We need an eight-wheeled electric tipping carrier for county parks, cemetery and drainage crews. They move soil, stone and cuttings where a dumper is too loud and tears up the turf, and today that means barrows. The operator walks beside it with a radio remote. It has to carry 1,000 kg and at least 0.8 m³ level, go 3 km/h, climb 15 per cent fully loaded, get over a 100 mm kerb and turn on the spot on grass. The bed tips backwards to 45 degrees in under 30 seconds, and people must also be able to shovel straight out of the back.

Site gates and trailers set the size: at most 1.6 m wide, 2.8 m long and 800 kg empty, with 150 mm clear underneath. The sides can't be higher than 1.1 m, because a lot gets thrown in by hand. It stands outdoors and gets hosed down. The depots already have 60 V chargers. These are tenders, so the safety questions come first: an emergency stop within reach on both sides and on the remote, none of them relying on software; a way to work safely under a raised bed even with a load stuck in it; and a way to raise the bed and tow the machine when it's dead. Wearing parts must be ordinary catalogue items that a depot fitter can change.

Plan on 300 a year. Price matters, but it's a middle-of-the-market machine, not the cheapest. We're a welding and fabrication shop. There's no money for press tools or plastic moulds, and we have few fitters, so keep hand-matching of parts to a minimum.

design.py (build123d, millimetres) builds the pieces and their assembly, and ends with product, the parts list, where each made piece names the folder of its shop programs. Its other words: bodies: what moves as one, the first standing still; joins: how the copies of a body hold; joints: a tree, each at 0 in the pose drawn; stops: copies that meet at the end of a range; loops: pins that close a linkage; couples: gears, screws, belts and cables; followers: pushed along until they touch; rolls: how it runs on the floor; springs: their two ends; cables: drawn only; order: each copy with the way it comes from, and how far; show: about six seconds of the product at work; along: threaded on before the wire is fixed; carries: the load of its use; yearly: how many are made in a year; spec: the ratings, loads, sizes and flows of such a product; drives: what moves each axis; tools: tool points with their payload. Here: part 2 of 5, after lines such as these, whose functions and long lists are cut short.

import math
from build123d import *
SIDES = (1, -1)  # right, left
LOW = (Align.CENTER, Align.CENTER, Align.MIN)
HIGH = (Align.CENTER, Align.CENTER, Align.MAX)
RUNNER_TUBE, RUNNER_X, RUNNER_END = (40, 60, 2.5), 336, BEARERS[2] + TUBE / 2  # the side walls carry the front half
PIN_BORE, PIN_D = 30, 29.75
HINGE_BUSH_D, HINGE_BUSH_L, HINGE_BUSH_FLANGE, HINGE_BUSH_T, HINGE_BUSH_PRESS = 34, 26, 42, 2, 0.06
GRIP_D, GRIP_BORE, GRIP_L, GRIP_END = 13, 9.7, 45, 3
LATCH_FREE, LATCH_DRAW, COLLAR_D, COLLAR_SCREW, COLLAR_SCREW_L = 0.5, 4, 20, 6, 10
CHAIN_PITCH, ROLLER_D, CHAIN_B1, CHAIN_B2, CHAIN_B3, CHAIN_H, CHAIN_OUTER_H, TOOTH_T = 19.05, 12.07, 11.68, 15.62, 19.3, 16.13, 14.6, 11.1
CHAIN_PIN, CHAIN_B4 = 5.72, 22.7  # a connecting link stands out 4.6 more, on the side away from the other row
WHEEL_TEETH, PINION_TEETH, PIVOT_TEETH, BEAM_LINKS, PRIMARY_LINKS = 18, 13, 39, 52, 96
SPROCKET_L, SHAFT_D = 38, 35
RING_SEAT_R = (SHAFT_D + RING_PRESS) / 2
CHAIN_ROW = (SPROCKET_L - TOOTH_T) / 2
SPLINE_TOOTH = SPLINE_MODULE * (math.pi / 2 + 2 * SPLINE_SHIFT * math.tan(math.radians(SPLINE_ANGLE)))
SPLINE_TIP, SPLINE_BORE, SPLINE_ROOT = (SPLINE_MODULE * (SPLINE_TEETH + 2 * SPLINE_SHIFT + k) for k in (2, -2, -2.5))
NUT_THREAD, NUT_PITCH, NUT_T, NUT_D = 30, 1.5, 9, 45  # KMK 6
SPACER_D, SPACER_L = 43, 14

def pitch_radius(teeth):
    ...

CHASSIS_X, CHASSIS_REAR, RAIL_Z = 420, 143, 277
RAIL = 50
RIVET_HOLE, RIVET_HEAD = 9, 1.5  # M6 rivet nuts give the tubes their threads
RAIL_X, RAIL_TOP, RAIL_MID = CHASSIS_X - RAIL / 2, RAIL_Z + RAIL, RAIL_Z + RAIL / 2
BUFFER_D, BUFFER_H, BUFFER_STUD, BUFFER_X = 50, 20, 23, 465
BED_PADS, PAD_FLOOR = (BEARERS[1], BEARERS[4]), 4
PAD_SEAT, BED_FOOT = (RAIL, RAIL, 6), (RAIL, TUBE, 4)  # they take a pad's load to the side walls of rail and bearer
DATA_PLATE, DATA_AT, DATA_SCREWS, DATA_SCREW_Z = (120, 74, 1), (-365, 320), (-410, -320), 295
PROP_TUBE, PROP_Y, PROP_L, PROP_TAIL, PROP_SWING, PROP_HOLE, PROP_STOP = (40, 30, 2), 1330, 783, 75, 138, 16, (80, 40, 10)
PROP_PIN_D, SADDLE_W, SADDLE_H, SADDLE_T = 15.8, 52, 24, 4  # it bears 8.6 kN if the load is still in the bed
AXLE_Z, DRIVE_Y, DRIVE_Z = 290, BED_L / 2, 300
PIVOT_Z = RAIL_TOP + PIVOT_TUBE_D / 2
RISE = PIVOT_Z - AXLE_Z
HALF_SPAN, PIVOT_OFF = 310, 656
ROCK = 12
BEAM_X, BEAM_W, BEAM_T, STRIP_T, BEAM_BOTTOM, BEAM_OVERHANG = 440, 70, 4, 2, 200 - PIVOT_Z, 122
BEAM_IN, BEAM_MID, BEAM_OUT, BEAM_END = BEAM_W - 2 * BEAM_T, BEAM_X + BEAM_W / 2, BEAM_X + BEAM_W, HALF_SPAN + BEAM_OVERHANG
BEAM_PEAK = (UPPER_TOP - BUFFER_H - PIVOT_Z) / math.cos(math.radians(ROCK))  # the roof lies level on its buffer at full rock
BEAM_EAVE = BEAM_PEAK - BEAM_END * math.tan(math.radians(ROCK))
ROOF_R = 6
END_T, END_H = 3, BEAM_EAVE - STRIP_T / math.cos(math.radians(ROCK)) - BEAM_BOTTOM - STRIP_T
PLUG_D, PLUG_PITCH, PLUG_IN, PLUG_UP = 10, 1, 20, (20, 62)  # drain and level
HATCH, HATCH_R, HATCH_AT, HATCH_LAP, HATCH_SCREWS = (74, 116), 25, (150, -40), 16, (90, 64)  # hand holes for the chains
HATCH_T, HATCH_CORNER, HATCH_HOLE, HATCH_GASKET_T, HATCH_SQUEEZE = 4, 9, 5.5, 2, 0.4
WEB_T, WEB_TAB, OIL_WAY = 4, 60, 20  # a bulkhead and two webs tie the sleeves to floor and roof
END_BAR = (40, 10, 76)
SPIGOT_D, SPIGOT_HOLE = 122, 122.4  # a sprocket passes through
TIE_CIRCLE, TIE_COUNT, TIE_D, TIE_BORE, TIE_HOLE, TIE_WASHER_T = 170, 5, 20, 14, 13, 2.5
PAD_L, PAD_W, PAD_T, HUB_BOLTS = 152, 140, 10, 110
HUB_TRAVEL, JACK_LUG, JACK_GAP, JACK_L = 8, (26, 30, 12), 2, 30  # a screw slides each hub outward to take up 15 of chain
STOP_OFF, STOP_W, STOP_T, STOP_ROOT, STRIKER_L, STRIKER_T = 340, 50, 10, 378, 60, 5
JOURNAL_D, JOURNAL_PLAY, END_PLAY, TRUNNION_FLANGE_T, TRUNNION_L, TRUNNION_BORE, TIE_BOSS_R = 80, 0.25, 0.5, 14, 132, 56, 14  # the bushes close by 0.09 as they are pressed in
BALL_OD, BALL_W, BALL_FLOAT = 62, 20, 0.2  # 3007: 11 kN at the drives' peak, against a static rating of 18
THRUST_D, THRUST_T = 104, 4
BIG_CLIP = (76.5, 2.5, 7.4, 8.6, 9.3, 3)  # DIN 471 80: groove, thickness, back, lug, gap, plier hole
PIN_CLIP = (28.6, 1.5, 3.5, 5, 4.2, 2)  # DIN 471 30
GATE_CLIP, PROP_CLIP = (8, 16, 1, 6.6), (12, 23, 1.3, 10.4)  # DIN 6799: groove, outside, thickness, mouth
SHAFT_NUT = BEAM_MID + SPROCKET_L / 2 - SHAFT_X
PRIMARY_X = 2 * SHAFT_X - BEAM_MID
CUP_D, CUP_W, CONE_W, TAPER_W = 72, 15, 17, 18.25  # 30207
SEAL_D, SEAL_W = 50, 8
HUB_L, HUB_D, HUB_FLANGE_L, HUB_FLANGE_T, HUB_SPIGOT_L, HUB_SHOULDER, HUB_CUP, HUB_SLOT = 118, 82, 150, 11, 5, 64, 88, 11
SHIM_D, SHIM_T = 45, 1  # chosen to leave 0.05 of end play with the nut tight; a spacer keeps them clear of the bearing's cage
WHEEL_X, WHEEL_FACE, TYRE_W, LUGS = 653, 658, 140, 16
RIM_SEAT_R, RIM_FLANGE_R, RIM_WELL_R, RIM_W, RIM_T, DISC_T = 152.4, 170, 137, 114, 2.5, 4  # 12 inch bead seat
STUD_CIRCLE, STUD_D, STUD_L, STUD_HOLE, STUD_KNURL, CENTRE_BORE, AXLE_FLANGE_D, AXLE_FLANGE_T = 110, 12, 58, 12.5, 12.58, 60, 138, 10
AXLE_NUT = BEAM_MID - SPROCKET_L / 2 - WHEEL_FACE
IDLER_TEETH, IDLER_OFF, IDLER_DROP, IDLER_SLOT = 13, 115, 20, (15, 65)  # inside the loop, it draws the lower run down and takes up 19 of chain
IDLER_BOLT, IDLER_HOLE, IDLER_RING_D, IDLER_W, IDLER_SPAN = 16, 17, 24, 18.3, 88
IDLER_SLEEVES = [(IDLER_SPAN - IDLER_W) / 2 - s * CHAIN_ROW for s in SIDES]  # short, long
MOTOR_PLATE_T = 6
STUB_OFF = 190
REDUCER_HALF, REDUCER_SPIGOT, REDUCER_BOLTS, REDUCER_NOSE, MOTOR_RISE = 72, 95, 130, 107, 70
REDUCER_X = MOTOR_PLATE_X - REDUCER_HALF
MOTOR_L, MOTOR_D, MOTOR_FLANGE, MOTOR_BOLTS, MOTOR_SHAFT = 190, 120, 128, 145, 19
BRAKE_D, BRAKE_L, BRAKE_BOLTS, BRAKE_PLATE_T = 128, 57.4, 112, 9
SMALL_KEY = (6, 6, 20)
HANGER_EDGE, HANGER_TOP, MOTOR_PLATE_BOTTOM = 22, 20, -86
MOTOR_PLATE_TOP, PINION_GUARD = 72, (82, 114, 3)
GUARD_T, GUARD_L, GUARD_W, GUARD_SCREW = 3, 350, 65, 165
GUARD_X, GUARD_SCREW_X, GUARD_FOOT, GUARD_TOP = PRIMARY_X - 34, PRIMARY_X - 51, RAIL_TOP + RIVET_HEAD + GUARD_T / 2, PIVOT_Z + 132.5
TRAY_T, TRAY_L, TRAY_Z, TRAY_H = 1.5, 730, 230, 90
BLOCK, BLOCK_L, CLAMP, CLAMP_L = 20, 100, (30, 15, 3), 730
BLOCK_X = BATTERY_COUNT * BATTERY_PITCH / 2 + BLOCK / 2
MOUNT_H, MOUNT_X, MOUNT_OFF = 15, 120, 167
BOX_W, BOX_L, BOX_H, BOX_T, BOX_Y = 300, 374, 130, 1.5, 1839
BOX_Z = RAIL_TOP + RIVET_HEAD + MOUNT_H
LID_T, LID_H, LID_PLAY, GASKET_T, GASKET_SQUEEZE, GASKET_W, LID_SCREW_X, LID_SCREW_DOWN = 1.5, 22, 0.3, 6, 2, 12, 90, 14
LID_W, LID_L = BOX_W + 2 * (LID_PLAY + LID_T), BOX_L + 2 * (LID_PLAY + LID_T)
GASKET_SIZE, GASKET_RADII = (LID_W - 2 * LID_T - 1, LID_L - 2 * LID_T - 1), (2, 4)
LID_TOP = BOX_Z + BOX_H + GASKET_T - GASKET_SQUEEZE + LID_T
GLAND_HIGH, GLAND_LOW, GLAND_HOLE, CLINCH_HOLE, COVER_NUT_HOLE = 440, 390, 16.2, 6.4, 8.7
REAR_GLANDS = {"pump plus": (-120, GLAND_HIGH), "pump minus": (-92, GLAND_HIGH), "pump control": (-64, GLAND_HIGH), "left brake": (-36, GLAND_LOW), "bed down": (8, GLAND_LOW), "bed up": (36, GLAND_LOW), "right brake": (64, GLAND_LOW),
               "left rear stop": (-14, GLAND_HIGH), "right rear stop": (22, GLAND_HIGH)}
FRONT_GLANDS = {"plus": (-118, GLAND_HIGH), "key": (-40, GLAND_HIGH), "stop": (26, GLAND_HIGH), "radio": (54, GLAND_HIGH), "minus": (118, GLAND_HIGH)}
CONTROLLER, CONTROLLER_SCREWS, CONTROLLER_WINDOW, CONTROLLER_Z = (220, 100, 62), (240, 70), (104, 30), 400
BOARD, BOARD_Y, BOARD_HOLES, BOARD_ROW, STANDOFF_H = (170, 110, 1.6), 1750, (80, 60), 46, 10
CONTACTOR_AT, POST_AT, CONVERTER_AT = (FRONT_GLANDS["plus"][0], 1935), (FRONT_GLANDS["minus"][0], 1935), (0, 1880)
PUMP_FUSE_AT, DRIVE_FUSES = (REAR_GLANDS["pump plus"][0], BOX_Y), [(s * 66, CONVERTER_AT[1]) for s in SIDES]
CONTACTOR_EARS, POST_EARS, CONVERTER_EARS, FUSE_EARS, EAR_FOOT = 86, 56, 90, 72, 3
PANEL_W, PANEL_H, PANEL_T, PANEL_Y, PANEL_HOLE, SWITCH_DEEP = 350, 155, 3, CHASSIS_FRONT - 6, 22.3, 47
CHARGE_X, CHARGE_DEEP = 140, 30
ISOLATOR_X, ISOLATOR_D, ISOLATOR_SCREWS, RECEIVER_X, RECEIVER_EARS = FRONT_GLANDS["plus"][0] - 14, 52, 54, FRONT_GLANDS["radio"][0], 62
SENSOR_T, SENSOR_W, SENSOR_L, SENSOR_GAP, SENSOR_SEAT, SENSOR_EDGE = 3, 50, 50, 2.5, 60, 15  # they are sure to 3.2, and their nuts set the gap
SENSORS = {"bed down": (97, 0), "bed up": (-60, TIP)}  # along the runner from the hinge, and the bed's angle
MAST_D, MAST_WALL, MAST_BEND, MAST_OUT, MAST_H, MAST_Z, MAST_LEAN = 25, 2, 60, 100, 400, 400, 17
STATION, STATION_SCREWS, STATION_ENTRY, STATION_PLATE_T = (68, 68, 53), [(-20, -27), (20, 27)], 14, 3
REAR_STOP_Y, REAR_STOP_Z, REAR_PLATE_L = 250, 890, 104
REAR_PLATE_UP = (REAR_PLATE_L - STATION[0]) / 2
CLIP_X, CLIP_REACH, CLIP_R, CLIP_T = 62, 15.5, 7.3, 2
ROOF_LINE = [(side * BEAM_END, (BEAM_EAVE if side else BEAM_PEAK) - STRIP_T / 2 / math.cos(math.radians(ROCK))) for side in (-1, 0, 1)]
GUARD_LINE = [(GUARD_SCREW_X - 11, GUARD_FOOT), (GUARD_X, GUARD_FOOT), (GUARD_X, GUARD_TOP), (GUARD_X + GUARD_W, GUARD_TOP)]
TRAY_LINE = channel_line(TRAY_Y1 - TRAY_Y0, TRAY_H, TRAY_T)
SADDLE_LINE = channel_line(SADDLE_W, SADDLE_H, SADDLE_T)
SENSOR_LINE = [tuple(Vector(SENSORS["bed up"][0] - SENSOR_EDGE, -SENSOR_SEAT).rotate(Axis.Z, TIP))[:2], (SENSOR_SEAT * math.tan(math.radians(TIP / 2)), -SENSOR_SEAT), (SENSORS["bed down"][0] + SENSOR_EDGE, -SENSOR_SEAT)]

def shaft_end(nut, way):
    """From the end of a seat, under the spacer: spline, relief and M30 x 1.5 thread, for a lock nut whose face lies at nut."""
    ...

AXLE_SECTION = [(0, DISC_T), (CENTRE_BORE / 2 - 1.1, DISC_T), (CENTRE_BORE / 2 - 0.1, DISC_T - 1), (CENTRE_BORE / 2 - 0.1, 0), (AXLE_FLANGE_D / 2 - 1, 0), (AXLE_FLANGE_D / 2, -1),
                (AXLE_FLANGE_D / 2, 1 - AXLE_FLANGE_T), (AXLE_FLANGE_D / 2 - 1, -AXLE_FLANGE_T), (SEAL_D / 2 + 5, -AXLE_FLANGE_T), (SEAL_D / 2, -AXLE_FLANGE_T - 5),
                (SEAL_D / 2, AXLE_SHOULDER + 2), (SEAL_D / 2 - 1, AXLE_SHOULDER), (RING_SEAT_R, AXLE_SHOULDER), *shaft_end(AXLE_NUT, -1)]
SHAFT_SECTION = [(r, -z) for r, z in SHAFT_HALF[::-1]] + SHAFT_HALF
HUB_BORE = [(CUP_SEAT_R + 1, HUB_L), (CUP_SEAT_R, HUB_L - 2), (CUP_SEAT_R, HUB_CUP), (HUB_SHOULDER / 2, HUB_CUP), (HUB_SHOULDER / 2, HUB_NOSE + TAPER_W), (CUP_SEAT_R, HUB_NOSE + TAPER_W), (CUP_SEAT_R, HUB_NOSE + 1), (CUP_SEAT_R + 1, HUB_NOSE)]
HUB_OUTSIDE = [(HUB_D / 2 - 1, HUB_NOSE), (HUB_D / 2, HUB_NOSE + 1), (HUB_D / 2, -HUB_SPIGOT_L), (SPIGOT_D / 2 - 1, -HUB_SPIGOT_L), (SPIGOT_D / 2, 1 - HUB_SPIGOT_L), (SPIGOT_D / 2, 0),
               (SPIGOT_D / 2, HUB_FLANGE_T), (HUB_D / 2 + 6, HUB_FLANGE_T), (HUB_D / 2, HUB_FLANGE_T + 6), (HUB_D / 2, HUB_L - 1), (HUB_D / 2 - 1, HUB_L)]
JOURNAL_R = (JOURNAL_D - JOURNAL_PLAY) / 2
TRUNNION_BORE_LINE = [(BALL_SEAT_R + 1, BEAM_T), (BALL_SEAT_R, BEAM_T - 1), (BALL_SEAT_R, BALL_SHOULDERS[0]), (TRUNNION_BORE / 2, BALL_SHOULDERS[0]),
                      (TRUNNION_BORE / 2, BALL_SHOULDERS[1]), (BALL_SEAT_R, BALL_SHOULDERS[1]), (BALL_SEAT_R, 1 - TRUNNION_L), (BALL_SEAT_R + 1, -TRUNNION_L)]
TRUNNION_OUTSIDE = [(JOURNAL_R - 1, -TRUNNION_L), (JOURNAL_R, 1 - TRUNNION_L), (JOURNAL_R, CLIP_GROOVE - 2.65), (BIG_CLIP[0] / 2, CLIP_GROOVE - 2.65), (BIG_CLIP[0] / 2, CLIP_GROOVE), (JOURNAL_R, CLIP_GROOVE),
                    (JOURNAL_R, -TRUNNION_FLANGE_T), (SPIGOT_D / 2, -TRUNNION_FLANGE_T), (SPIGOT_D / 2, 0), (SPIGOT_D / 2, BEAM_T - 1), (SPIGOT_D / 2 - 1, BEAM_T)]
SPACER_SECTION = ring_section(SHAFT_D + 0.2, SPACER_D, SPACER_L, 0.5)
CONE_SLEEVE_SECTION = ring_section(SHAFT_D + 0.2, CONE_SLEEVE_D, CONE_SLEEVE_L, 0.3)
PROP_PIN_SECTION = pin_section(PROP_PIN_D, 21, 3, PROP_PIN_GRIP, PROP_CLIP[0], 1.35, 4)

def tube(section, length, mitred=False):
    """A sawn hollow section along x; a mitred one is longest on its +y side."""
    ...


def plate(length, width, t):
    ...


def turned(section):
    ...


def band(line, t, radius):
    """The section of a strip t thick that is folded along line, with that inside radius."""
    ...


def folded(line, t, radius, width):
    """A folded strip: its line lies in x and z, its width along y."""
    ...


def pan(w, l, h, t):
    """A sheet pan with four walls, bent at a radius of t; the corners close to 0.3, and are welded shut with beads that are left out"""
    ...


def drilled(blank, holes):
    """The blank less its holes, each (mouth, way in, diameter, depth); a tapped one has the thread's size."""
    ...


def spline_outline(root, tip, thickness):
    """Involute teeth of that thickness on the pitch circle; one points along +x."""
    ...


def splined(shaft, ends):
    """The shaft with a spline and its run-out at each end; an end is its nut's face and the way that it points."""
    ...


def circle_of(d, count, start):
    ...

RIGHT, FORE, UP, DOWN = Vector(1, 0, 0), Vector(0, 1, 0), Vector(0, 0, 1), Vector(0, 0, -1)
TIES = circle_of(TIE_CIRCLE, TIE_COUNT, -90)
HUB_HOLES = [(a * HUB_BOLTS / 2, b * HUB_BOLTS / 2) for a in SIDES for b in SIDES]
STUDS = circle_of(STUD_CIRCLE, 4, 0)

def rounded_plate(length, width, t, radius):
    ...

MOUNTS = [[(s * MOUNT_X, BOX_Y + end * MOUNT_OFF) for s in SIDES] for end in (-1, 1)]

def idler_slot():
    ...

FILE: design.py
def make_motor_plate():
    half, top, under, slot = STUB_OFF + RAIL / 2 + 4, RAIL_TOP + 4 - DRIVE_Z, RAIL_Z - 4 - DRIVE_Z, idler_slot()
    right = [(IDLER_OFF + HANGER_EDGE, MOTOR_PLATE_BOTTOM), (half, under), (half, top), (IDLER_OFF, top), (65, MOTOR_PLATE_TOP)]
    with BuildPart() as piece:
        with BuildSketch() as outline:
            Polygon(*right, *[(-x, y) for x, y in right[::-1]], align=None)
            fillet(outline.vertices(), 8)
            Circle(REDUCER_SPIGOT / 2 + 0.2, mode=Mode.SUBTRACT)
            with Locations(*circle_of(REDUCER_BOLTS, 4, 45)):
                Circle(5.5, mode=Mode.SUBTRACT)
            with GridLocations(2 * IDLER_OFF, 0, 2, 1):
                add(slot, mode=Mode.SUBTRACT)
        extrude(amount=MOTOR_PLATE_T)
    return piece.part


def make_idler_hanger():
    """It holds the outer end of an idler's bolt, and is welded to the side and the underside of a stub."""
    face, under, slot = STUB_OFF - RAIL / 2 - IDLER_OFF, RAIL_Z - DRIVE_Z, idler_slot()
    with BuildPart() as hanger:
        with BuildSketch() as outline:
            Polygon((-HANGER_EDGE, MOTOR_PLATE_BOTTOM), (HANGER_EDGE, MOTOR_PLATE_BOTTOM), (face + RAIL - 8, under - 6), (face + RAIL - 8, under),
                    (face, under), (face, HANGER_TOP), (face - 6, HANGER_TOP), (-HANGER_EDGE, 0), align=None)
            fillet([v for v in outline.vertices() if v.X <= HANGER_EDGE], 12)
            add(slot, mode=Mode.SUBTRACT)
        extrude(amount=MOTOR_PLATE_T)
    return hanger.part


def idler_sleeve(length):
    with BuildPart() as sleeve:
        Cylinder(IDLER_RING_D / 2, length, align=LOW)
        Hole(IDLER_HOLE / 2)
    return sleeve.part


def make_short_idler_sleeve():
    return idler_sleeve(IDLER_SLEEVES[0])


def make_long_idler_sleeve():
    return idler_sleeve(IDLER_SLEEVES[1])


def make_pinion_guard():
    return plate(*PINION_GUARD)


PROP_HOLES = [(((PROP_TAIL - PROP_L) / 2, -PROP_TUBE[0] / 2, 0), FORE, PROP_HOLE, PROP_TUBE[0])]


def make_service_prop():
    return drilled(tube(PROP_TUBE, PROP_L + PROP_TAIL), PROP_HOLES)


def make_prop_saddle():
    """It straddles the runner."""
    return folded(SADDLE_LINE, SADDLE_T, SADDLE_T, PROP_TUBE[1])


def make_prop_pin():
    return turned(PROP_PIN_SECTION)


def make_prop_stop():
    return plate(*PROP_STOP)


SENSOR_SIDE = CHASSIS_X - RAIL - SENSOR_W / 2 - RUNNER_X
SENSOR_HOLES = [(Vector(along, SENSOR_SIDE, SENSOR_T / 2 - SENSOR_SEAT).rotate(Axis.Y, -tip), DOWN.rotate(Axis.Y, -tip), 12.4, SENSOR_T) for along, tip in SENSORS.values()]


def make_sensor_bracket():
    """Drawn from the tipping hinge's axis, with its x forward."""
    return drilled(folded(SENSOR_LINE, SENSOR_T, SENSOR_T, SENSOR_W), SENSOR_HOLES)


def make_stop_mast():
    with BuildPart() as mast:
        with BuildLine() as path:
            FilletPolyline((0, 0, 0), (0, MAST_OUT, 0), (0, MAST_OUT, MAST_H), radius=MAST_BEND)
        with BuildSketch(Plane.XZ):
            Circle(MAST_D / 2)
            Circle(MAST_D / 2 - MAST_WALL, mode=Mode.SUBTRACT)
        sweep(path=path.line)
    return mast.part


def make_station_plate():
    return drilled(rounded_plate(*STATION[:2], STATION_PLATE_T, 6), [((x, y, 0), UP, 5.5, STATION_PLATE_T) for x, y in STATION_SCREWS])


def make_rear_station_plate():
    """Its x points up, where it laps the top rail."""
    return drilled(rounded_plate(REAR_PLATE_L, STATION[1], STATION_PLATE_T, 6), [((x - REAR_PLATE_UP, y, 0), UP, 5.5, STATION_PLATE_T) for x, y in STATION_SCREWS])


def make_data_plate():
    with BuildPart() as piece:
        with BuildSketch():
            RectangleRounded(*DATA_PLATE[:2], 3)
            with Locations(*[(x - DATA_AT[0], DATA_SCREW_Z - DATA_AT[1]) for x in DATA_SCREWS]):
                Circle(1.7, mode=Mode.SUBTRACT)
        extrude(amount=DATA_PLATE[2])
    return piece.part


GUARD_HOLES = [((GUARD_SCREW_X, end * GUARD_SCREW, GUARD_FOOT + GUARD_T / 2), DOWN, 6.6, GUARD_T) for end in SIDES]


def make_chain_guard():
    """A Z that covers a large sprocket's face and its top; it is drawn from the centre plane and the ground."""
    return drilled(folded(GUARD_LINE, GUARD_T, GUARD_T, GUARD_L), GUARD_HOLES)


# ================================================================ rocking beams


def beam_side():
    """What the two side plates share; the pivot is the origin."""
    with BuildSketch() as outline:
        Polygon((-BEAM_END, BEAM_BOTTOM), (BEAM_END, BEAM_BOTTOM), (BEAM_END, BEAM_EAVE), (0, BEAM_PEAK), (-BEAM_END, BEAM_EAVE), align=None)
        fillet(outline.vertices().sort_by(Axis.Y)[-1], ROOF_R + STRIP_T)
        with Locations(*TIES):
            Circle(TIE_HOLE / 2, mode=Mode.SUBTRACT)
    return outline.sketch


PLUGS = [(BEAM_END - PLUG_IN, BEAM_BOTTOM + up) for up in PLUG_UP]
INNER_PLATE_HOLES = [((x, y, BEAM_T), DOWN, PLUG_D, BEAM_T) for x, y in PLUGS]


def inner_plate_blank():
    outline = beam_side()
    with BuildPart() as piece:
        with BuildSketch():
            add(outline)
            Circle(SPIGOT_HOLE / 2, mode=Mode.SUBTRACT)
        extrude(amount=BEAM_T)
    return piece.part


def make_inner_plate():
    return drilled(inner_plate_blank(), INNER_PLATE_HOLES)


PAD_OFF = HALF_SPAN + HUB_TRAVEL / 2
HATCHES = {end: (end * HATCH_AT[0], HATCH_AT[1]) for end in SIDES}
HATCH_PLACES = [(a * HATCH_SCREWS[0] / 2, b * HATCH_SCREWS[1]) for a in SIDES for b in (-1, 0, 1)]
OUTER_PLATE_HOLES = [((x + a, y + b, BEAM_T), DOWN, 5, BEAM_T) for x, y in HATCHES.values() for a, b in HATCH_PLACES]
BULKHEAD_H = -(TIE_CIRCLE + TIE_D) / 2 - BEAM_BOTTOM - STRIP_T
BULKHEAD_Y = BEAM_BOTTOM + STRIP_T + BULKHEAD_H / 2


def outer_plate_blank():
    outline = beam_side()
    with BuildPart() as piece:
        with BuildSketch():
            add(outline)
            with Locations((-PAD_OFF, -RISE), (PAD_OFF, -RISE)):
                SlotCenterToCenter(HUB_TRAVEL, SPIGOT_HOLE, mode=Mode.SUBTRACT)
                with Locations(*HUB_HOLES):
                    Circle(5.5, mode=Mode.SUBTRACT)
            with Locations(*HATCHES.values()):
                RectangleRounded(*HATCH, HATCH_R, mode=Mode.SUBTRACT)
            with Locations((0, BULKHEAD_Y)):
                SlotCenterToCenter(WEB_TAB, WEB_T + 0.4, rotation=90, mode=Mode.SUBTRACT)
        extrude(amount=BEAM_T)
    return piece.part


def make_outer_plate():
    return drilled(outer_plate_blank(), OUTER_PLATE_HOLES)


def make_bulkhead():
    """Its x runs out from the inner plate; the tab is welded in the outer plate's slot."""
    with BuildPart() as piece:
        with BuildSketch():
            Rectangle(BEAM_IN, BULKHEAD_H, align=(Align.MIN, Align.CENTER))
            Rectangle(BEAM_IN + BEAM_T - 1, WEB_TAB, align=(Align.MIN, Align.CENTER))
            with Locations((BEAM_IN / 2, -BULKHEAD_H / 2)):
                Circle(OIL_WAY / 2, mode=Mode.SUBTRACT)
        extrude(amount=WEB_T)
    return piece.part


TOP_TIES = [(x, y + TIE_D / 2) for x, y in TIES if y > 0]
WEB_H = BEAM_PEAK - (abs(TOP_TIES[0][0]) + WEB_T / 2) * math.tan(math.radians(ROCK)) - STRIP_T / math.cos(math.radians(ROCK)) - TOP_TIES[0][1]


def make_roof_web():
    return plate(BEAM_IN, WEB_H, WEB_T)


def make_beam_floor():
    return plate(2 * BEAM_END, BEAM_IN, STRIP_T)


def make_beam_roof():
    return folded(ROOF_LINE, STRIP_T, ROOF_R, BEAM_IN)


def make_tie_sleeve():
    with BuildPart() as sleeve:
        Cylinder(TIE_D / 2, BEAM_IN, align=LOW)
        Hole(TIE_BORE / 2)
    return sleeve.part


def make_striker():
    """It backs the roof where a buffer meets it."""
    return plate(STRIKER_L, BEAM_IN, STRIKER_T)


PAD_HOLES = [((x, y, PAD_T), DOWN, 10, PAD_T) for x, y in HUB_HOLES]


def pad_blank():
    with BuildPart() as pad:
        with BuildSketch():
            RectangleRounded(PAD_L, PAD_W, (PAD_W - HUB_BOLTS) / 2)
            SlotCenterToCenter(HUB_TRAVEL, SPIGOT_HOLE, mode=Mode.SUBTRACT)
        extrude(amount=PAD_T)
    return pad.part


def make_hub_pad():
    return drilled(pad_blank(), PAD_HOLES)


JACK_UP = PAD_T + HUB_FLANGE_T / 2  # from the outer plate to the screw
JACK_HOLES = [((JACK_UP - JACK_LUG[0] / 2, 0, JACK_LUG[2]), DOWN, 10, JACK_LUG[2])]


def make_jack_lug():
    return drilled(plate(*JACK_LUG), JACK_HOLES)


def make_end_wall():
    return plate(END_H, BEAM_IN, END_T)


def make_end_bar():
    with BuildPart() as bar:
        with BuildSketch(Plane.YZ):
            RectangleRounded(*END_BAR[:2], 2)
        extrude(amount=END_BAR[2] / 2, both=True)
    return bar.part


HATCH_COVER = [size + 2 * HATCH_LAP for size in HATCH]


def make_hatch_cover():
    return drilled(rounded_plate(*HATCH_COVER, HATCH_T, HATCH_CORNER), [((x, y, 0), UP, HATCH_HOLE, HATCH_T) for x, y in HATCH_PLACES])


def make_hatch_gasket():
    with BuildPart() as gasket:
        with BuildSketch():
            RectangleRounded(*HATCH_COVER, HATCH_CORNER)
            RectangleRounded(*HATCH, HATCH_R, mode=Mode.SUBTRACT)
            with Locations(*HATCH_PLACES):
                Circle(HATCH_HOLE / 2, mode=Mode.SUBTRACT)
        extrude(amount=HATCH_GASKET_T)
    return gasket.part


def make_spacer():
    return turned(SPACER_SECTION)


def make_cone_sleeve():
    return turned(CONE_SLEEVE_SECTION)


def make_shim():
    """A pack of thin rings, drawn as one."""
    bore, outside = SHAFT_D / 2 + 0.1, SHIM_D / 2
    return turned([(bore, 0), (outside, 0), (outside, SHIM_T), (bore, SHIM_T)])


def make_thrust_washer():
    with BuildPart() as piece:
        Cylinder(THRUST_D / 2, THRUST_T, align=LOW)
        Hole(JOURNAL_D / 2 + 0.15)
    return piece.part


def trunnion_flange():
    with BuildSketch() as outline:
        Circle(SPIGOT_D / 2 + 5)
        with PolarLocations(0, TIE_COUNT, -90):
            SlotCenterPoint((TIE_CIRCLE / 4, 0), (TIE_CIRCLE / 2, 0), 2 * TIE_BOSS_R)
        fillet([v for v in outline.vertices() if Vector(v).length < TIE_CIRCLE / 2 - 5], 12)
    return outline.sketch


def make_trunnion():
    barrel, outline = turned(TRUNNION_OUTSIDE + TRUNNION_BORE_LINE), trunnion_flange()
    with BuildPart() as trunnion:
        with BuildSketch():
            add(outline)
            Circle(JOURNAL_R - 2, mode=Mode.SUBTRACT)
            with Locations(*TIES):
                Circle(6, mode=Mode.SUBTRACT)  # M12
        extrude(amount=-TRUNNION_FLANGE_T)
        add(barrel)
    return trunnion.part


def hub_flange():
    with BuildSketch() as outline:
        RectangleRounded(HUB_FLANGE_L, PAD_W, (PAD_W - HUB_BOLTS) / 2)
    return outline.sketch


def make_hub_housing():
    barrel, outline = turned(HUB_OUTSIDE + HUB_BORE), hub_flange()
    with BuildPart() as housing:
        with BuildSketch():
            add(outline)
            Circle(HUB_D / 2, mode=Mode.SUBTRACT)
            with Locations(*HUB_HOLES):
                SlotCenterToCenter(HUB_TRAVEL, HUB_SLOT, mode=Mode.SUBTRACT)
        extrude(amount=HUB_FLANGE_T)
        add(barrel)
    return housing.part


AXLE_ENDS, SHAFT_ENDS = [(AXLE_NUT, -1)], [(s * SHAFT_NUT, s) for s in SIDES]
AXLE_HOLES = [((x, y, 0), DOWN, STUD_HOLE, AXLE_FLANGE_T) for x, y in STUDS]


def make_axle():
    return drilled(splined(turned(AXLE_SECTION), AXLE_ENDS), AXLE_HOLES)


def make_pivot_shaft():
    return splined(turned(SHAFT_SECTION), SHAFT_ENDS)


# ================================================================ battery tray and control box


def make_battery_tray():
    return folded(TRAY_LINE, TRAY_T, TRAY_T, TRAY_L)


BLOCK_HOLES = [((0, 0, BLOCK / 2), DOWN, 8, BLOCK)]


def make_tray_block():
    with BuildPart() as block:
        Box(BLOCK_L, BLOCK, BLOCK)
    return drilled(block.part, BLOCK_HOLES)


CLAMP_HOLES = [((s * BLOCK_X, 0, 0), UP, 9, CLAMP[2]) for s in SIDES]


def make_battery_clamp():
    w, h, wall = CLAMP
    with BuildPart() as bar:
        Box(CLAMP_L, w, h, align=LOW)
        with Locations((0, 0, wall)):
            Box(CLAMP_L, w - 2 * wall, h, align=LOW, mode=Mode.SUBTRACT)
    return drilled(bar.part, CLAMP_HOLES)


STANDOFFS = [(a * BOARD_HOLES[0], BOARD_Y + b * BOARD_HOLES[1] / 2) for a in (1, 0, -1) for b in SIDES]
FLOOR_SCREWS = [(x, y + s * ears / 2) for (x, y), ears in ((CONTACTOR_AT, CONTACTOR_EARS), (POST_AT, POST_EARS), (CONVERTER_AT, CONVERTER_EARS), *[(fuse, FUSE_EARS) for fuse in (PUMP_FUSE_AT, *DRIVE_FUSES)]) for s in SIDES]
CONTROLLER_PLACES = [(a * CONTROLLER_SCREWS[0] / 2, b * CONTROLLER_SCREWS[1] / 2) for a in SIDES for b in SIDES]
BOX_OPENINGS = ([((x, y - BOX_Y, 0), UP, d, BOX_T) for d, places in ((6.6, MOUNTS[0] + MOUNTS[1]), (3.4, STANDOFFS)) for x, y in places]
                + [((x, end * BOX_L / 2, z - BOX_Z), (0, -end, 0), GLAND_HOLE, BOX_T) for end, glands in ((-1, REAR_GLANDS), (1, FRONT_GLANDS)) for x, z in glands.values()])
CLINCH_SEATS = ([((x, y - BOX_Y, 0), UP) for x, y in FLOOR_SCREWS]
                + [((s * (BOX_W / 2 - BOX_T), y, CONTROLLER_Z - BOX_Z + z), RIGHT * s) for s in SIDES for y, z in CONTROLLER_PLACES]
                + [((s * LID_SCREW_X, end * (BOX_L / 2 - BOX_T), LID_TOP - LID_SCREW_DOWN - BOX_Z), FORE * end) for s in SIDES for end in SIDES])
BOX_OPENINGS += [(mouth, way, CLINCH_HOLE, BOX_T) for mouth, way in CLINCH_SEATS]


def make_control_box():
    shell = drilled(pan(BOX_W, BOX_L, BOX_H, BOX_T), BOX_OPENINGS)
    with BuildPart() as box:
        add(shell)
        with BuildSketch(Plane.YZ):
            with Locations((0, CONTROLLER_Z - BOX_Z)):
                SlotOverall(*CONTROLLER_WINDOW)
        extrude(amount=BOX_W, both=True, mode=Mode.SUBTRACT)
    return box.part


LID_OPENINGS = [((s * LID_SCREW_X, end * LID_L / 2, LID_SCREW_DOWN), (0, -end, 0), 5.5, LID_T) for s in SIDES for end in SIDES]


def make_box_lid():
    return drilled(pan(LID_W, LID_L, LID_H, LID_T), LID_OPENINGS)


def make_lid_gasket():
    w, l = GASKET_SIZE
    with BuildPart() as gasket:
        with BuildSketch():
            RectangleRounded(w, l, GASKET_RADII[0])
            RectangleRounded(w - 2 * GASKET_W, l - 2 * GASKET_W, GASKET_RADII[1], mode=Mode.SUBTRACT)
        extrude(amount=GASKET_T)
    return gasket.part


PANEL_SCREWS = [(ISOLATOR_X + s * ISOLATOR_SCREWS / 2, GLAND_HIGH + s * ISOLATOR_SCREWS / 2) for s in SIDES] + [(RECEIVER_X, GLAND_HIGH + s * RECEIVER_EARS / 2) for s in SIDES]


def make_switch_panel():
    with BuildPart() as panel:
        with BuildSketch() as outline:
            Rectangle(PANEL_W, PANEL_H, align=(Align.CENTER, Align.MIN))
            fillet(outline.vertices().group_by(Axis.Y)[-1], 10)
            for x, d in ((ISOLATOR_X, ISOLATOR_D + 1), (FRONT_GLANDS["key"][0], PANEL_HOLE), (CHARGE_X, PANEL_HOLE), (RECEIVER_X, 12)):
                with Locations((x, GLAND_HIGH - RAIL_TOP)):
                    Circle(d / 2, mode=Mode.SUBTRACT)
            with Locations(*[(x, z - RAIL_TOP) for x, z in PANEL_SCREWS]):
                Circle(CLINCH_HOLE / 2, mode=Mode.SUBTRACT)
        extrude(amount=PANEL_T)
    return panel.part


def make_mixing_board():
    with BuildPart() as board:
        with BuildSketch():
            Rectangle(*BOARD[:2])
            with GridLocations(*BOARD_HOLES, 3, 2):
                Circle(1.6, mode=Mode.SUBTRACT)
        extrude(amount=BOARD[2])
    return board.part


# ================================================================ bought: wheels

RIM_LINE = [(RIM_FLANGE_R - 1, RIM_W / 2), (164, 51.3), (RIM_SEAT_R - RIM_T / 2, 51.3), (RIM_SEAT_R - RIM_T / 2, 34), (144.5, 29), (143.5, 20), (RIM_WELL_R - RIM_T / 2, 13)]
DISC_Z = WHEEL_FACE - WHEEL_X + DISC_T / 2
DISC_LINE = [(CENTRE_BORE / 2, DISC_Z), (72, DISC_Z), (84, DISC_Z + 13), (98, DISC_Z + 13), (116, 3), (RIM_WELL_R - RIM_T - DISC_T / 2 + 0.2, 3), (RIM_WELL_R - RIM_T - DISC_T / 2 + 0.2, -10)]

VALVE_AT, VALVE_LEAN, VALVE_L = (141.5, 20), 40, 36


def make_rim():
    """A rolled band and a pressed disc, 12 inch bead seat; z is outward."""
    hoop, dish = band(RIM_LINE + [(r, -z) for r, z in RIM_LINE[::-1]], RIM_T, 2), band(DISC_LINE, DISC_T, 5)
    with BuildPart() as swage:
        with BuildSketch(Plane.XZ):
            Polygon((38, DISC_Z), (74, DISC_Z), (87, DISC_Z + 13), (62, DISC_Z + 10), align=None)
        extrude(amount=8, both=True)
        fillet([e for e in swage.edges() if abs(e.center().Y) > 7 and e.bounding_box().min.Z > DISC_Z + 8], 5)
    with BuildPart() as rim:
        with BuildSketch(Plane.XZ):
            add(hoop)
            add(dish)
        revolve(axis=Axis.Z)
        with PolarLocations(0, len(STUDS), 45):
            add(swage.part)
        with Locations(*STUDS):
            Hole(STUD_D / 2 + 1)
    return rim.part


def make_valve():
    with BuildPart() as valve:
        Cone(6, 4, 12, align=LOW)
        Cylinder(4, VALVE_L, align=LOW)
        fillet(valve.edges().sort_by(Axis.Z)[-1], 1.5)
    return valve.part


def round_tyre(plane, side, between=False):
    """One sketch plane for each lug of a side; the two sides are staggered by half a pitch."""
    return [Plane(Rot(0, 0, (k + ((side < 0) != between) / 2) * 360 / LUGS) * plane.location) for k in range(LUGS)]


def make_tyre():
    """Sixteen bars a side, each with a buttress down the wall, and a block and a thin rib between each two."""
    half, crown = TYRE_W / 2, AXLE_Z
    bar = [(-13, 64), (-13, 56), (8, 22), (16, -9), (30, -14), (47, -9), (46, 8), (13, 56), (13, 64)]
    buttress = [(224, -23), (crown, -14), (crown, 14), (224, 23)]
    block, rib = [(-12, 24), (30, 24), (22, 50), (-10, 50)], [(228, 57), (258, 43), (270, 46), (262, 62), (228, half - 2)]
    shoulder = [(crown, 14), (crown - 2.5, 42), (crown - 8, 63), (crown - 19, half + 3), (220, half + 3)]
    wall = [(RIM_FLANGE_R + 3, 55), (190, 63), (210, half - 3)]
    with BuildPart() as tread:
        for s in SIDES:
            with BuildSketch(*round_tyre(Plane.YZ.offset(235), s)) as outline:
                Polygon(*[(y, s * z) for y, z in bar][::s], align=None)
                fillet([v for v in outline.vertices() if s * v.Y < -5], 5)
            extrude(amount=60)
            with BuildSketch(*round_tyre(Plane.XY.offset(s * (half + 56) / 2), s)):
                Polygon(*buttress, align=None)
            extrude(amount=(half - 56) / 2, both=True)
        with BuildSketch(Plane.XZ):
            Polygon(*shoulder, *[(r, -z) for r, z in shoulder[::-1]], align=None)
        revolve(axis=Axis.Z, mode=Mode.INTERSECT)
    with BuildPart() as tyre:
        with BuildSketch(Plane.XZ):
            with BuildLine():
                Polyline((RIM_SEAT_R, 0), (RIM_SEAT_R, 47), (RIM_SEAT_R + 3, 50), (165, 50), wall[0])
                ThreePointArc(*wall)
                Polyline(wall[-1], (212, half - 1), (220, half - 1), (222, half - 3), (240, 63), (256, 56), (267, 42), (272, 18), (272, 0), (RIM_SEAT_R, 0))
            make_face()
            mirror(about=Plane.XZ)
        revolve(axis=Axis.Z)
        add(tread.part)
        for s in SIDES:
            with BuildSketch(*round_tyre(Plane.YZ.offset(250), s, between=True)) as outline:
                Polygon(*[(y, s * z) for y, z in block][::s], align=None)
                fillet(outline.vertices(), 4)
            extrude(amount=crown - 258)
            with BuildSketch(*round_tyre(Plane.XZ.offset(-2.5), s, between=True)):
                Polygon(*[(r, s * z) for r, z in rib][::s], align=None)
            extrude(amount=5)
        with BuildSketch(Plane.XZ):
            Polygon((140, -38), (170, -38), (205, -58), (240, -53), (261, -30), (261, 30), (240, 53), (205, 58), (170, 38), (140, 38), align=None)
        revolve(axis=Axis.Z, mode=Mode.SUBTRACT)
    return tyre.part


def make_wheel_stud():
    return turned([(0, -4), (9, -4), (10, -3), (10, 0), (STUD_KNURL / 2, 0), (STUD_KNURL / 2, AXLE_FLANGE_T - 1), (STUD_D / 2, AXLE_FLANGE_T), (STUD_D / 2, STUD_L - 1), (STUD_D / 2 - 1, STUD_L), (0, STUD_L)])


# ================================================================ bought: fasteners


def hexagon(across, high, z=0):
    with BuildPart() as head:
        with BuildSketch(Plane.XY.offset(z)):
            RegularPolygon(across / 2, 6, major_radius=False)
        extrude(amount=high)
    return head.part


def bolt(d, length, across, head, flange=0, edge=0):
    top = hexagon(across, head)
    with BuildPart() as piece:
        add(top)
        if flange:
            Cylinder(flange / 2, edge, align=LOW)
        Cylinder(d / 2, length, align=HIGH)
        chamfer(piece.edges().sort_by(Axis.Z)[0], 0.6)
    return piece.part


def nut(d, across, high, flange=0, edge=0):
    body = hexagon(across, high)
    with BuildPart() as piece:
        add(body)
        if flange:
            Cylinder(flange / 2, edge, align=LOW)
        Hole(d / 2)
    return piece.part


def pan_screw(d, length, head, high):
    with BuildPart() as screw:
        Cylinder(head / 2, high, align=LOW)
        fillet(screw.edges().sort_by(Axis.Z)[-1], high / 2)
        with Locations((0, 0, high)):
            for turn in (0, 90):
                Box(head / 2, d / 5, high, rotation=(0, 0, turn), mode=Mode.SUBTRACT)
        Cylinder(d / 2, length, align=HIGH)
    return screw.part


def make_wheel_nut():
    return nut(STUD_D, 19, 18, 25, 3)


def make_flange_bolt():
    return bolt(10, 25, 15, 9.2, 22.3, 1.5)


def make_idler_bolt():
    return bolt(IDLER_BOLT, 130, 24, 10)


def make_cross_bolt():
    return bolt(8, 55, 13, 5.3)


def make_hatch_bolt():
    return bolt(5, 10, 8, 3.5)


def make_oil_plug():
    return bolt(PLUG_D, 6.5, 10, 10.5, 14, 4.5)


def make_pack_bolt():
    return bolt(10, 80, 15, 9.2, 22.3, 1.5)


def make_frame_bolt():
    return bolt(6, 20, 10, 6.6, 14.2, 1.1)


def make_tie_bolt():
    return bolt(12, 85, 18, 7.5)


def make_small_bolt():
    return bolt(6, 12, 10, 6.6, 14.2, 1.1)


def make_motor_bolt():
    return bolt(8, 25, 13, 5.3)


def make_clamp_bolt():
    return bolt(8, 170, 13, 5.3)


def make_tether_bolt():
    return bolt(8, 10, 13, 5.3)


def make_idler_nut():
    return nut(IDLER_BOLT, 24, 14.8)


def make_jack_nut():
    return nut(10, 16, 5)


def make_buffer_nut():
    return nut(8, 13, 8, 17.9, 1.2)


def make_mount_nut():
    return nut(6, 10, 6, 14.2, 1.1)


def make_sensor_nut():
    return nut(12, 15, 2.5)


def make_gland_nut():
    return nut(16, 19, 2.8)


def insert_nut(d, across, high, ring):
    """A nut with a plastic ring that locks it."""
    body = nut(d, across, high)
    with BuildPart() as piece:
        add(body)
        with Locations((0, 0, high)):
            Cone(0.47 * across, 0.4 * across, ring, align=LOW)
        Hole(d / 2)
    return piece.part


def make_latch_nut():
    return insert_nut(10, 16, 8.4, 3)


def make_cross_nut():
    return insert_nut(8, 13, 6.8, 2.4)


def make_latch_washer():
    return turned([(5.25, 0), (10, 0), (10, 2), (5.25, 2)])


def make_tie_washer():
    return turned([(6.5, 0), (12, 0), (12, TIE_WASHER_T), (6.5, TIE_WASHER_T)])


IDLER_WASHER_T = 3


def make_idler_washer():
    return turned([(8.5, 0), (15, 0), (15, IDLER_WASHER_T), (8.5, IDLER_WASHER_T)])


def make_tapping_screw():
    return pan_screw(2.9, 9.5, 5.6, 2.2)


def make_pan_screw():
    return pan_screw(5, 8, 9.5, 3.7)


def make_small_screw():
    return pan_screw(3, 6, 5.6, 2.4)


def make_brake_screw():
    socket = hexagon(5, 3.3, 2.7)
    with BuildPart() as screw:
        Cylinder(5, 6, align=LOW)
        add(socket, mode=Mode.SUBTRACT)
        Cylinder(3, 70, align=HIGH)
    return screw.part


def make_pad_screw():
    socket = hexagon(4, 2.1, 1.2)
    with BuildPart() as screw:
        with BuildSketch(Plane.XZ):
            with BuildLine():
                Polyline((2.5, 3.3), (0, 3.3), (0, -10), (2.4, -10), (3, -9.4), (3, 0), (5.25, 0), (5.25, 0.7))
                RadiusArc((5.25, 0.7), (2.5, 3.3), -5.6)
            make_face()
        revolve(axis=Axis.Z)
        add(socket, mode=Mode.SUBTRACT)
    return screw.part


def set_screw(d, length, key):
    socket = hexagon(key, key, -key)
    with BuildPart() as screw:
        Cylinder(d / 2, length, align=HIGH)
        chamfer(screw.edges().sort_by(Axis.Z)[0], 0.6)
        add(socket, mode=Mode.SUBTRACT)
    return screw.part


def make_set_screw():
    return set_screw(COLLAR_SCREW, COLLAR_SCREW_L, 3)


def make_jack_screw():
    return set_screw(10, JACK_L, 5)


def make_clinch_nut():
    return turned([(2.5, -0.9), (CLINCH_HOLE / 2, -0.9), (CLINCH_HOLE / 2, 0), (4.35, 0), (4.35, 2), (2.5, 2)])


RIVET_DEEP, LONG_RIVET_DEEP, RIVET_THREAD = 14, 16.5, 6.5


def rivet_nut(deep):
    # Drawn at its length as sold, without the collar that setting folds behind the wall
    r = RIVET_HOLE / 2
    return turned([(3, -deep), (r - 0.4, -deep), (r, 0.4 - deep), (r, 0), (6.5, 0), (6.5, RIVET_HEAD), (3.6, RIVET_HEAD), (3.6, RIVET_THREAD - deep), (3, RIVET_THREAD - deep)])


def make_rivet_nut():
    return rivet_nut(RIVET_DEEP)


def make_long_rivet_nut():
    return rivet_nut(LONG_RIVET_DEEP)


def make_standoff():
    return nut(3, 5.5, STANDOFF_H)


def make_lock_nut():
    with BuildPart() as piece:
        Cylinder(NUT_D / 2, NUT_T, align=LOW)
        with PolarLocations(NUT_D / 2, 4):
            Box(4, 5, 3 * NUT_T, mode=Mode.SUBTRACT)
        Hole(NUT_THREAD / 2)
    return piece.part


def make_motor_key():
    """Upright along z, on the floor of a keyway at x = 0."""
    with BuildPart() as key:
        with BuildSketch(Plane.YZ):
            SlotOverall(SMALL_KEY[2], SMALL_KEY[0], rotation=90)
        extrude(amount=SMALL_KEY[1])
    return key.part


def circlip(groove, t, back, lug, gap, hole):
    with BuildPart() as ring:
        with BuildSketch():
            with Locations((0, 0.2 * back)):
                Circle(groove / 2 + 0.8 * back)
            with Locations((0, -groove / 4)):
                Rectangle(gap + 4 * hole, groove, align=(Align.CENTER, Align.MAX))
            Circle(groove / 2 + lug, mode=Mode.INTERSECT)
            Circle(groove / 2, mode=Mode.SUBTRACT)
            Rectangle(gap, groove, align=(Align.CENTER, Align.MAX), mode=Mode.SUBTRACT)
            with Locations(*[(s * (gap / 2 + hole), -(groove + lug - hole / 2) / 2) for s in SIDES]):
                Circle(hole / 2, mode=Mode.SUBTRACT)
        extrude(amount=t)
    return ring.part


def make_trunnion_circlip():
    return circlip(*BIG_CLIP)


def make_pin_circlip():
    return circlip(*PIN_CLIP)


def e_clip(groove, outside, t, mouth):
    with BuildPart() as clip:
        with BuildSketch():
            Circle(outside / 2)
            Circle(groove / 2, mode=Mode.SUBTRACT)
            Rectangle(outside, mouth, align=(Align.MIN, Align.CENTER), mode=Mode.SUBTRACT)
        extrude(amount=t)
    return clip.part


def make_e_clip():
    return e_clip(*GATE_CLIP)


def make_prop_clip():
    return e_clip(*PROP_CLIP)


def make_grease_nipple():
    stem, body = turned([(0, -5.5), (3, -5.5), (3, 3), (2.2, 3), (2.2, 6), (3.25, 8), (2.2, 10.5), (0, 10.5)]), hexagon(7, 3)
    with BuildPart() as nipple:
        add([stem, body])
    return nipple.part


def make_buffer():
    return turned([(0, -BUFFER_STUD), (4, -BUFFER_STUD), (4, 0), (BUFFER_D / 2, 0), (BUFFER_D / 2, 2), (BUFFER_D / 2 - 4, BUFFER_H), (0, BUFFER_H)])


def make_bed_pad():
    height = BUFFER_H - PAD_SEAT[2] - BED_FOOT[2]
    return turned([(3.3, 0), (22, 0), (20, height), (7, height), (7, PAD_FLOOR), (3.3, PAD_FLOOR)])


def make_box_mount():
    return turned([(0, -18), (3, -18), (3, 0), (10, 0), (10, MOUNT_H), (3, MOUNT_H), (3, MOUNT_H + 18), (0, MOUNT_H + 18)])


def make_grip():
    with BuildPart() as grip:
        with Locations((0, 0, GRIP_END)):
            Cylinder(GRIP_D / 2, GRIP_L, align=HIGH)
        fillet(grip.edges().sort_by(Axis.Z)[-1], 2)
        Cylinder(GRIP_BORE / 2, GRIP_L, align=HIGH, mode=Mode.SUBTRACT)
    return grip.part


LUG_REACH, LUG_AXIS, LUG_PALM = 27, 4.5, 2


def ring_terminal(hole):
    with BuildPart() as lug:
        with BuildSketch():
            with Locations((5, 0)):
                SlotOverall(24, 14)
            Circle(hole / 2, mode=Mode.SUBTRACT)
        extrude(amount=LUG_PALM)
        with BuildSketch(Plane.YZ.offset(LUG_REACH)):
            with Locations((0, LUG_AXIS)):
                Circle(LUG_AXIS - 0.1)
        extrude(amount=-14)
    return lug.part


def make_battery_lug():
    return ring_terminal(6.4)


def make_pole_cap():
    with BuildPart() as cap:
        Cylinder(8.5, 9, align=LOW)
        fillet(cap.edges().sort_by(Axis.Z)[-1], 1.5)
        Cylinder(6.9, 7, align=LOW, mode=Mode.SUBTRACT)
    return cap.part


def make_tether_lug():
    return ring_terminal(8.4)


def make_cable_clip():
    with BuildPart() as clip:
        with BuildSketch(Plane.XZ):
            with Locations((0, CLIP_R)):
                Circle(CLIP_R)
            Rectangle(CLIP_REACH + 7, CLIP_T, align=(Align.MIN, Align.MIN))
            with Locations((0, CLIP_R)):
                Circle(5.2, mode=Mode.SUBTRACT)
        extrude(amount=6, both=True)
        with Locations((CLIP_REACH, 0)):
            Hole(3.2)
    return clip.part


def make_gland():
    body, flats = turned([(5.1, -8), (8, -8), (8, 5.5), (10.6, 5.5), (10.6, 19), (7.6, 25), (5.1, 25)]), nut(12, 19, 3.5)
    with BuildPart() as gland:
        add([body, flats])
    return gland.part


# ================================================================ bought: bearings and chain drive


def make_bearing_cup():
    return turned([(30.4, 0), (CUP_D / 2 - 1, 0), (CUP_D / 2, 1), (CUP_D / 2, CUP_W), (33.4, CUP_W)])


def make_bearing_cone():
    """The inner ring, with its rollers and cage as one cone."""
    low = TAPER_W - CONE_W
    return turned([(SHAFT_D / 2, low), (23, low), (23, 2), (30.75, 2), (33.15, 14), (25.5, 16), (25.5, TAPER_W), (SHAFT_D / 2 + 1, TAPER_W), (SHAFT_D / 2, TAPER_W - 1)])


def make_hub_seal():
    r, outside = SEAL_D / 2, CUP_D / 2
    return turned([(r, 0.3), (r + 2, 0), (outside - 0.7, 0), (outside, 0.8), (outside, SEAL_W), (outside - 3, SEAL_W), (outside - 3, 2.2), (r + 2.5, 2.2), (r + 3, 7), (r + 1.6, 7.5), (r, 5.8), (r + 1.4, 2), (r, 0.8)])


BALL_LAND, BALL_TRACK, BALL_EDGE = 21.8, 20.3, 4


def make_bearing_outer_ring():
    """With its seals, and its two rows of balls as one band."""
    land, track = BALL_LAND + 0.05, BALL_TRACK + 0.05
    half = [(track, BALL_EDGE + 0.05), (land, BALL_EDGE + 0.05), (land, 0.6), (27, 0.6), (27, 0), (BALL_OD / 2 - 1, 0), (BALL_OD / 2, 1)]
    return turned(half + [(r, BALL_W - z) for r, z in half[::-1]])


def make_bearing_inner_ring():
    half = [(SHAFT_D / 2, 0.6), (SHAFT_D / 2 + 0.6, 0), (BALL_LAND, 0), (BALL_LAND, BALL_EDGE), (BALL_TRACK, BALL_EDGE)]
    return turned(half + [(r, BALL_W - z) for r, z in half[::-1]])


def make_hinge_bush():
    bore, seat, end = PIN_BORE / 2, (HINGE_BUSH_D + HINGE_BUSH_PRESS) / 2, HINGE_BUSH_L - HINGE_BUSH_T
    return turned([(bore + 1, -HINGE_BUSH_T), (HINGE_BUSH_FLANGE / 2, -HINGE_BUSH_T), (HINGE_BUSH_FLANGE / 2, 0), (seat, 0), (seat, end - 1), (seat - 0.4, end), (bore, end), (bore, 1 - HINGE_BUSH_T)])


def toothed(teeth, turn=0):
    """ISO 606 teeth; a gap lies turn degrees from +x."""
    p = pitch_radius(teeth)
    tips = p + 0.35 * ROLLER_D
    with BuildSketch() as gap:
        seat = 0.505 * ROLLER_D + 0.1
        flank = Vector(p, 0) + Vector(-seat, 0).rotate(Axis.Z, -62)
        tip = Vector(tips, 0).rotate(Axis.Z, 180 / teeth - math.degrees(1.1 / tips))
        with BuildLine():
            ThreePointArc(flank, (p - seat, 0), (flank.X, -flank.Y))
            Polyline((flank.X, -flank.Y), (tip.X, -tip.Y), (tips + 2, -tip.Y), (tips + 2, tip.Y), tip, flank)
        make_face()
    with BuildSketch() as outline:
        Circle(tips)
        with PolarLocations(0, teeth, turn):
            add(gap.sketch, mode=Mode.SUBTRACT)
    return outline.sketch


def sprocket(teeth, rows, hub, turn=0, windows=0):
    outline, bore = toothed(teeth, turn), spline_outline(SPLINE_BORE, SHAFT_D, SPLINE_TOOTH)
    with BuildPart() as wheel:
        with BuildSketch(*[Plane.XY.offset(z) for z in rows]):
            add(outline)
            if windows:
                with PolarLocations((hub / 2 + pitch_radius(teeth) - 10) / 2, windows):
                    Circle(25, mode=Mode.SUBTRACT)
        extrude(amount=TOOTH_T / 2, both=True)
        Cylinder(hub / 2, SPROCKET_L)
        extrude(bore, amount=SPROCKET_L / 2, both=True, mode=Mode.SUBTRACT)
    return wheel.part


def chain_run(links, *wheels):
    """The pins of a chain that runs clockwise round the wheels, each (teeth, centre), of which the first has a gap on top; and the angle of a gap in each of the others."""
    teeth, centres, radii = [n for n, _ in wheels], [Vector(c) for _, c in wheels], [pitch_radius(n) for n, _ in wheels]
    spans = [(k, (k + 1) % len(wheels)) for k in range(len(wheels))]
    lines = [centres[b] - centres[a] for a, b in spans]
    normals = [math.degrees(math.atan2(line.Y, line.X) + math.acos((radii[a] - radii[b]) / line.length)) for (a, b), line in zip(spans, lines)]
    runs = [[centres[k] + Vector(radii[k], 0).rotate(Axis.Z, normals[a]) for k in (a, b)] for a, b in spans]
    wraps = [(normals[a] - normals[b]) % 360 * teeth[b] / 360 for a, b in spans]
    pitch = sum((end - start).length for start, end in runs) / (links - sum(wraps))  # the runs are drawn with no sag
    pins, gaps, s = [], [], (normals[0] - 90) * teeth[0] / 360 % 1
    for (a, b), (start, end), wrap in zip(spans, runs, wraps):
        straight = (end - start).length / pitch
        while s < straight:
            pins.append(start + (end - start) * (s / straight))
            s += 1
        s -= straight
        gaps.append(normals[a] - s * 360 / teeth[b])
        while s < wrap:
            pins.append(centres[b] + Vector(radii[b], 0).rotate(Axis.Z, normals[a] - s * 360 / teeth[b]))
            s += 1
        s -= wrap
    return pins, gaps


def chain(*run):
    pins = chain_run(*run)[0]
    places = [Location((a + b) / 2, (0, 0, math.degrees(math.atan2(b.Y - a.Y, b.X - a.X)))) for a, b in zip(pins, pins[1:] + pins[:1])]
    with BuildPart() as loop:
        with BuildSketch():
            with Locations(*pins):
                Circle(ROLLER_D / 2)
        extrude(amount=CHAIN_B1 / 2, both=True)
        for links, high, inside, outside in ((places[::2], CHAIN_H, CHAIN_B1, CHAIN_B2), (places[1::2], CHAIN_OUTER_H, CHAIN_B2, CHAIN_B3)):
            with BuildSketch(Plane.XY.offset(inside / 2), Plane.XY.offset(-outside / 2)):
                with Locations(*links):
                    SlotCenterToCenter(CHAIN_PITCH, high)
            extrude(amount=(outside - inside) / 2)
        with BuildSketch():
            with Locations(*pins):
                Circle(CHAIN_PIN / 2)
        extrude(amount=CHAIN_B4 / 2, both=True)
    return loop.part


BEAM_RUN = (BEAM_LINKS, (WHEEL_TEETH, (0, 0)), (WHEEL_TEETH, (HALF_SPAN, -RISE)))
PRIMARY_RUN = (PRIMARY_LINKS, (PINION_TEETH, (0, 0)), (PIVOT_TEETH, (PIVOT_OFF, PIVOT_Z - DRIVE_Z)), (IDLER_TEETH, (IDLER_OFF, -IDLER_DROP)))
PIVOT_GAP, IDLER_GAP, _ = chain_run(*PRIMARY_RUN)[1]


def make_beam_chain():
    return chain(*BEAM_RUN)


def make_primary_chain():
    return chain(*PRIMARY_RUN)


def make_wheel_sprocket():
    return sprocket(WHEEL_TEETH, [CHAIN_ROW], 60)


def make_double_sprocket():
    return sprocket(WHEEL_TEETH, [-CHAIN_ROW, CHAIN_ROW], 60)


def make_pinion():
    return sprocket(PINION_TEETH, [-CHAIN_ROW, CHAIN_ROW], 56)


def make_large_sprocket():
    return sprocket(PIVOT_TEETH, [CHAIN_ROW], 70, PIVOT_GAP - 90, 6)


def make_idler_sprocket():
    """With the outer ring and the seals of its bearing."""
    outline = toothed(IDLER_TEETH)
    with BuildPart() as wheel:
        extrude(outline, amount=TOOTH_T / 2, both=True)
        Cylinder(20, 12)
        Hole(IDLER_RING_D / 2 + 0.05)
    return wheel.part


def make_idler_ring():
    with BuildPart() as ring:
        Cylinder(IDLER_RING_D / 2, IDLER_W)
        Hole(IDLER_BOLT / 2 + 0.1)
    return ring.part


# ================================================================ bought: side drives

OUTPUT_NUT = PRIMARY_X + SPROCKET_L / 2 - REDUCER_X
MOTOR_KEYS, MOTOR_KEY_FLOOR = (-20, MOTOR_L + 20), 6
REDUCER_PLACES, MOTOR_PLACES, BRAKE_PLACES = circle_of(REDUCER_BOLTS, 4, 45), circle_of(MOTOR_BOLTS, 4, 45), circle_of(BRAKE_BOLTS, 3, 90)
MOTOR_BOX = (40, 90, 92)  # the terminal box: from and to along the motor, and its top


def make_reducer_case():
    """The output runs along z and the input along x; either face can be the flange."""
    nose = Plane((REDUCER_NOSE, MOTOR_RISE, 0), x_dir=(0, 0, -1), z_dir=(1, 0, 0))
    with BuildPart() as case:
        with BuildSketch():
            with Locations((7.5, 17.5)):
                RectangleRounded(175, 195, 24)
        extrude(amount=REDUCER_HALF - 12, both=True)
        fillet(case.edges().filter_by(Plane.XY), 6)
        Cylinder(77, 2 * REDUCER_HALF)
        Cylinder(REDUCER_SPIGOT / 2, 2 * REDUCER_HALF + 8)
        with BuildSketch(nose):
            RectangleRounded(MOTOR_FLANGE, MOTOR_FLANGE, 12)
        extrude(amount=-18)
        Cylinder(58, 80, mode=Mode.SUBTRACT)  # oil bath
        with Locations((10, MOTOR_RISE, 0)):
            Box(80, 40, 44, mode=Mode.SUBTRACT)
        Hole(22.55)
        with Locations(nose):
            Cylinder(18.05, 60, align=HIGH, mode=Mode.SUBTRACT)
            Cylinder(21, 12, align=HIGH, mode=Mode.SUBTRACT)
            Cylinder(40, 4, align=HIGH, mode=Mode.SUBTRACT)
            with Locations(*MOTOR_PLACES):
                Cylinder(4, 18, align=HIGH, mode=Mode.SUBTRACT)
        with Locations(*[(x, y, s * (REDUCER_HALF - 11)) for x, y in REDUCER_PLACES for s in SIDES]):
            Cylinder(5, 22, mode=Mode.SUBTRACT)
    return case.part


def make_reducer_output():
    shoulder = OUTPUT_NUT - SPROCKET_L - SPACER_L
    body = turned([(0, -70), (22.5, -70), (22.5, -39.8), (30, -39.8), (30, -14), (55, -14), (55, 14), (30, 14), (30, 39.8), (22.5, 39.8), (22.5, shoulder), (RING_SEAT_R, shoulder), *shaft_end(OUTPUT_NUT, 1)])
    return splined(body, [(OUTPUT_NUT, 1)])


def make_reducer_input():
    """Pinion and hollow shaft, from the motor's face."""
    body = turned([(0, -130), (14, -130), (14, -62), (19.5, -62), (19.5, -57.1), (18, -57.1), (18, -11.9), (20, -11.9), (20, -5), (MOTOR_SHAFT / 2, -5), (MOTOR_SHAFT / 2, -42), (0, -42)])
    with BuildPart() as pinion:
        add(body)
        with Locations((0, 0, -5)):
            Box(12.3, SMALL_KEY[0], 37, align=(Align.MIN, Align.CENTER, Align.MAX), mode=Mode.SUBTRACT)
    return pinion.part


def make_motor_stator():
    """The flange's face is z = 0, and the terminal box is on +y."""
    with BuildPart() as stator:
        with BuildSketch():
            RectangleRounded(MOTOR_FLANGE, MOTOR_FLANGE, 12)
            with Locations(*MOTOR_PLACES):
                Circle(4.5, mode=Mode.SUBTRACT)
        extrude(amount=10)
        Cylinder(39.95, 3.5, align=HIGH)
        Cylinder(MOTOR_D / 2 - 6, MOTOR_L, align=LOW)
        with Locations(*[(0, 0, 45 + 15 * k) for k in range(8)]):
            Cylinder(MOTOR_D / 2, 6, align=LOW)  # cooling fins
        with Locations((0, 0, MOTOR_L)):
            Cylinder(BRAKE_D / 2, 16, align=HIGH)
            with Locations(*BRAKE_PLACES):
                Cylinder(3, 14, align=HIGH, mode=Mode.SUBTRACT)
        with Locations((0, 45, MOTOR_BOX[0])):
            Box(50, MOTOR_BOX[2] - 45, MOTOR_BOX[1] - MOTOR_BOX[0], align=(Align.CENTER, Align.MIN, Align.MIN))
        with Locations((0, 0, MOTOR_L / 2)):
            Cylinder(32.6, MOTOR_L - 40, mode=Mode.SUBTRACT)
        Hole(10.05)
    return stator.part
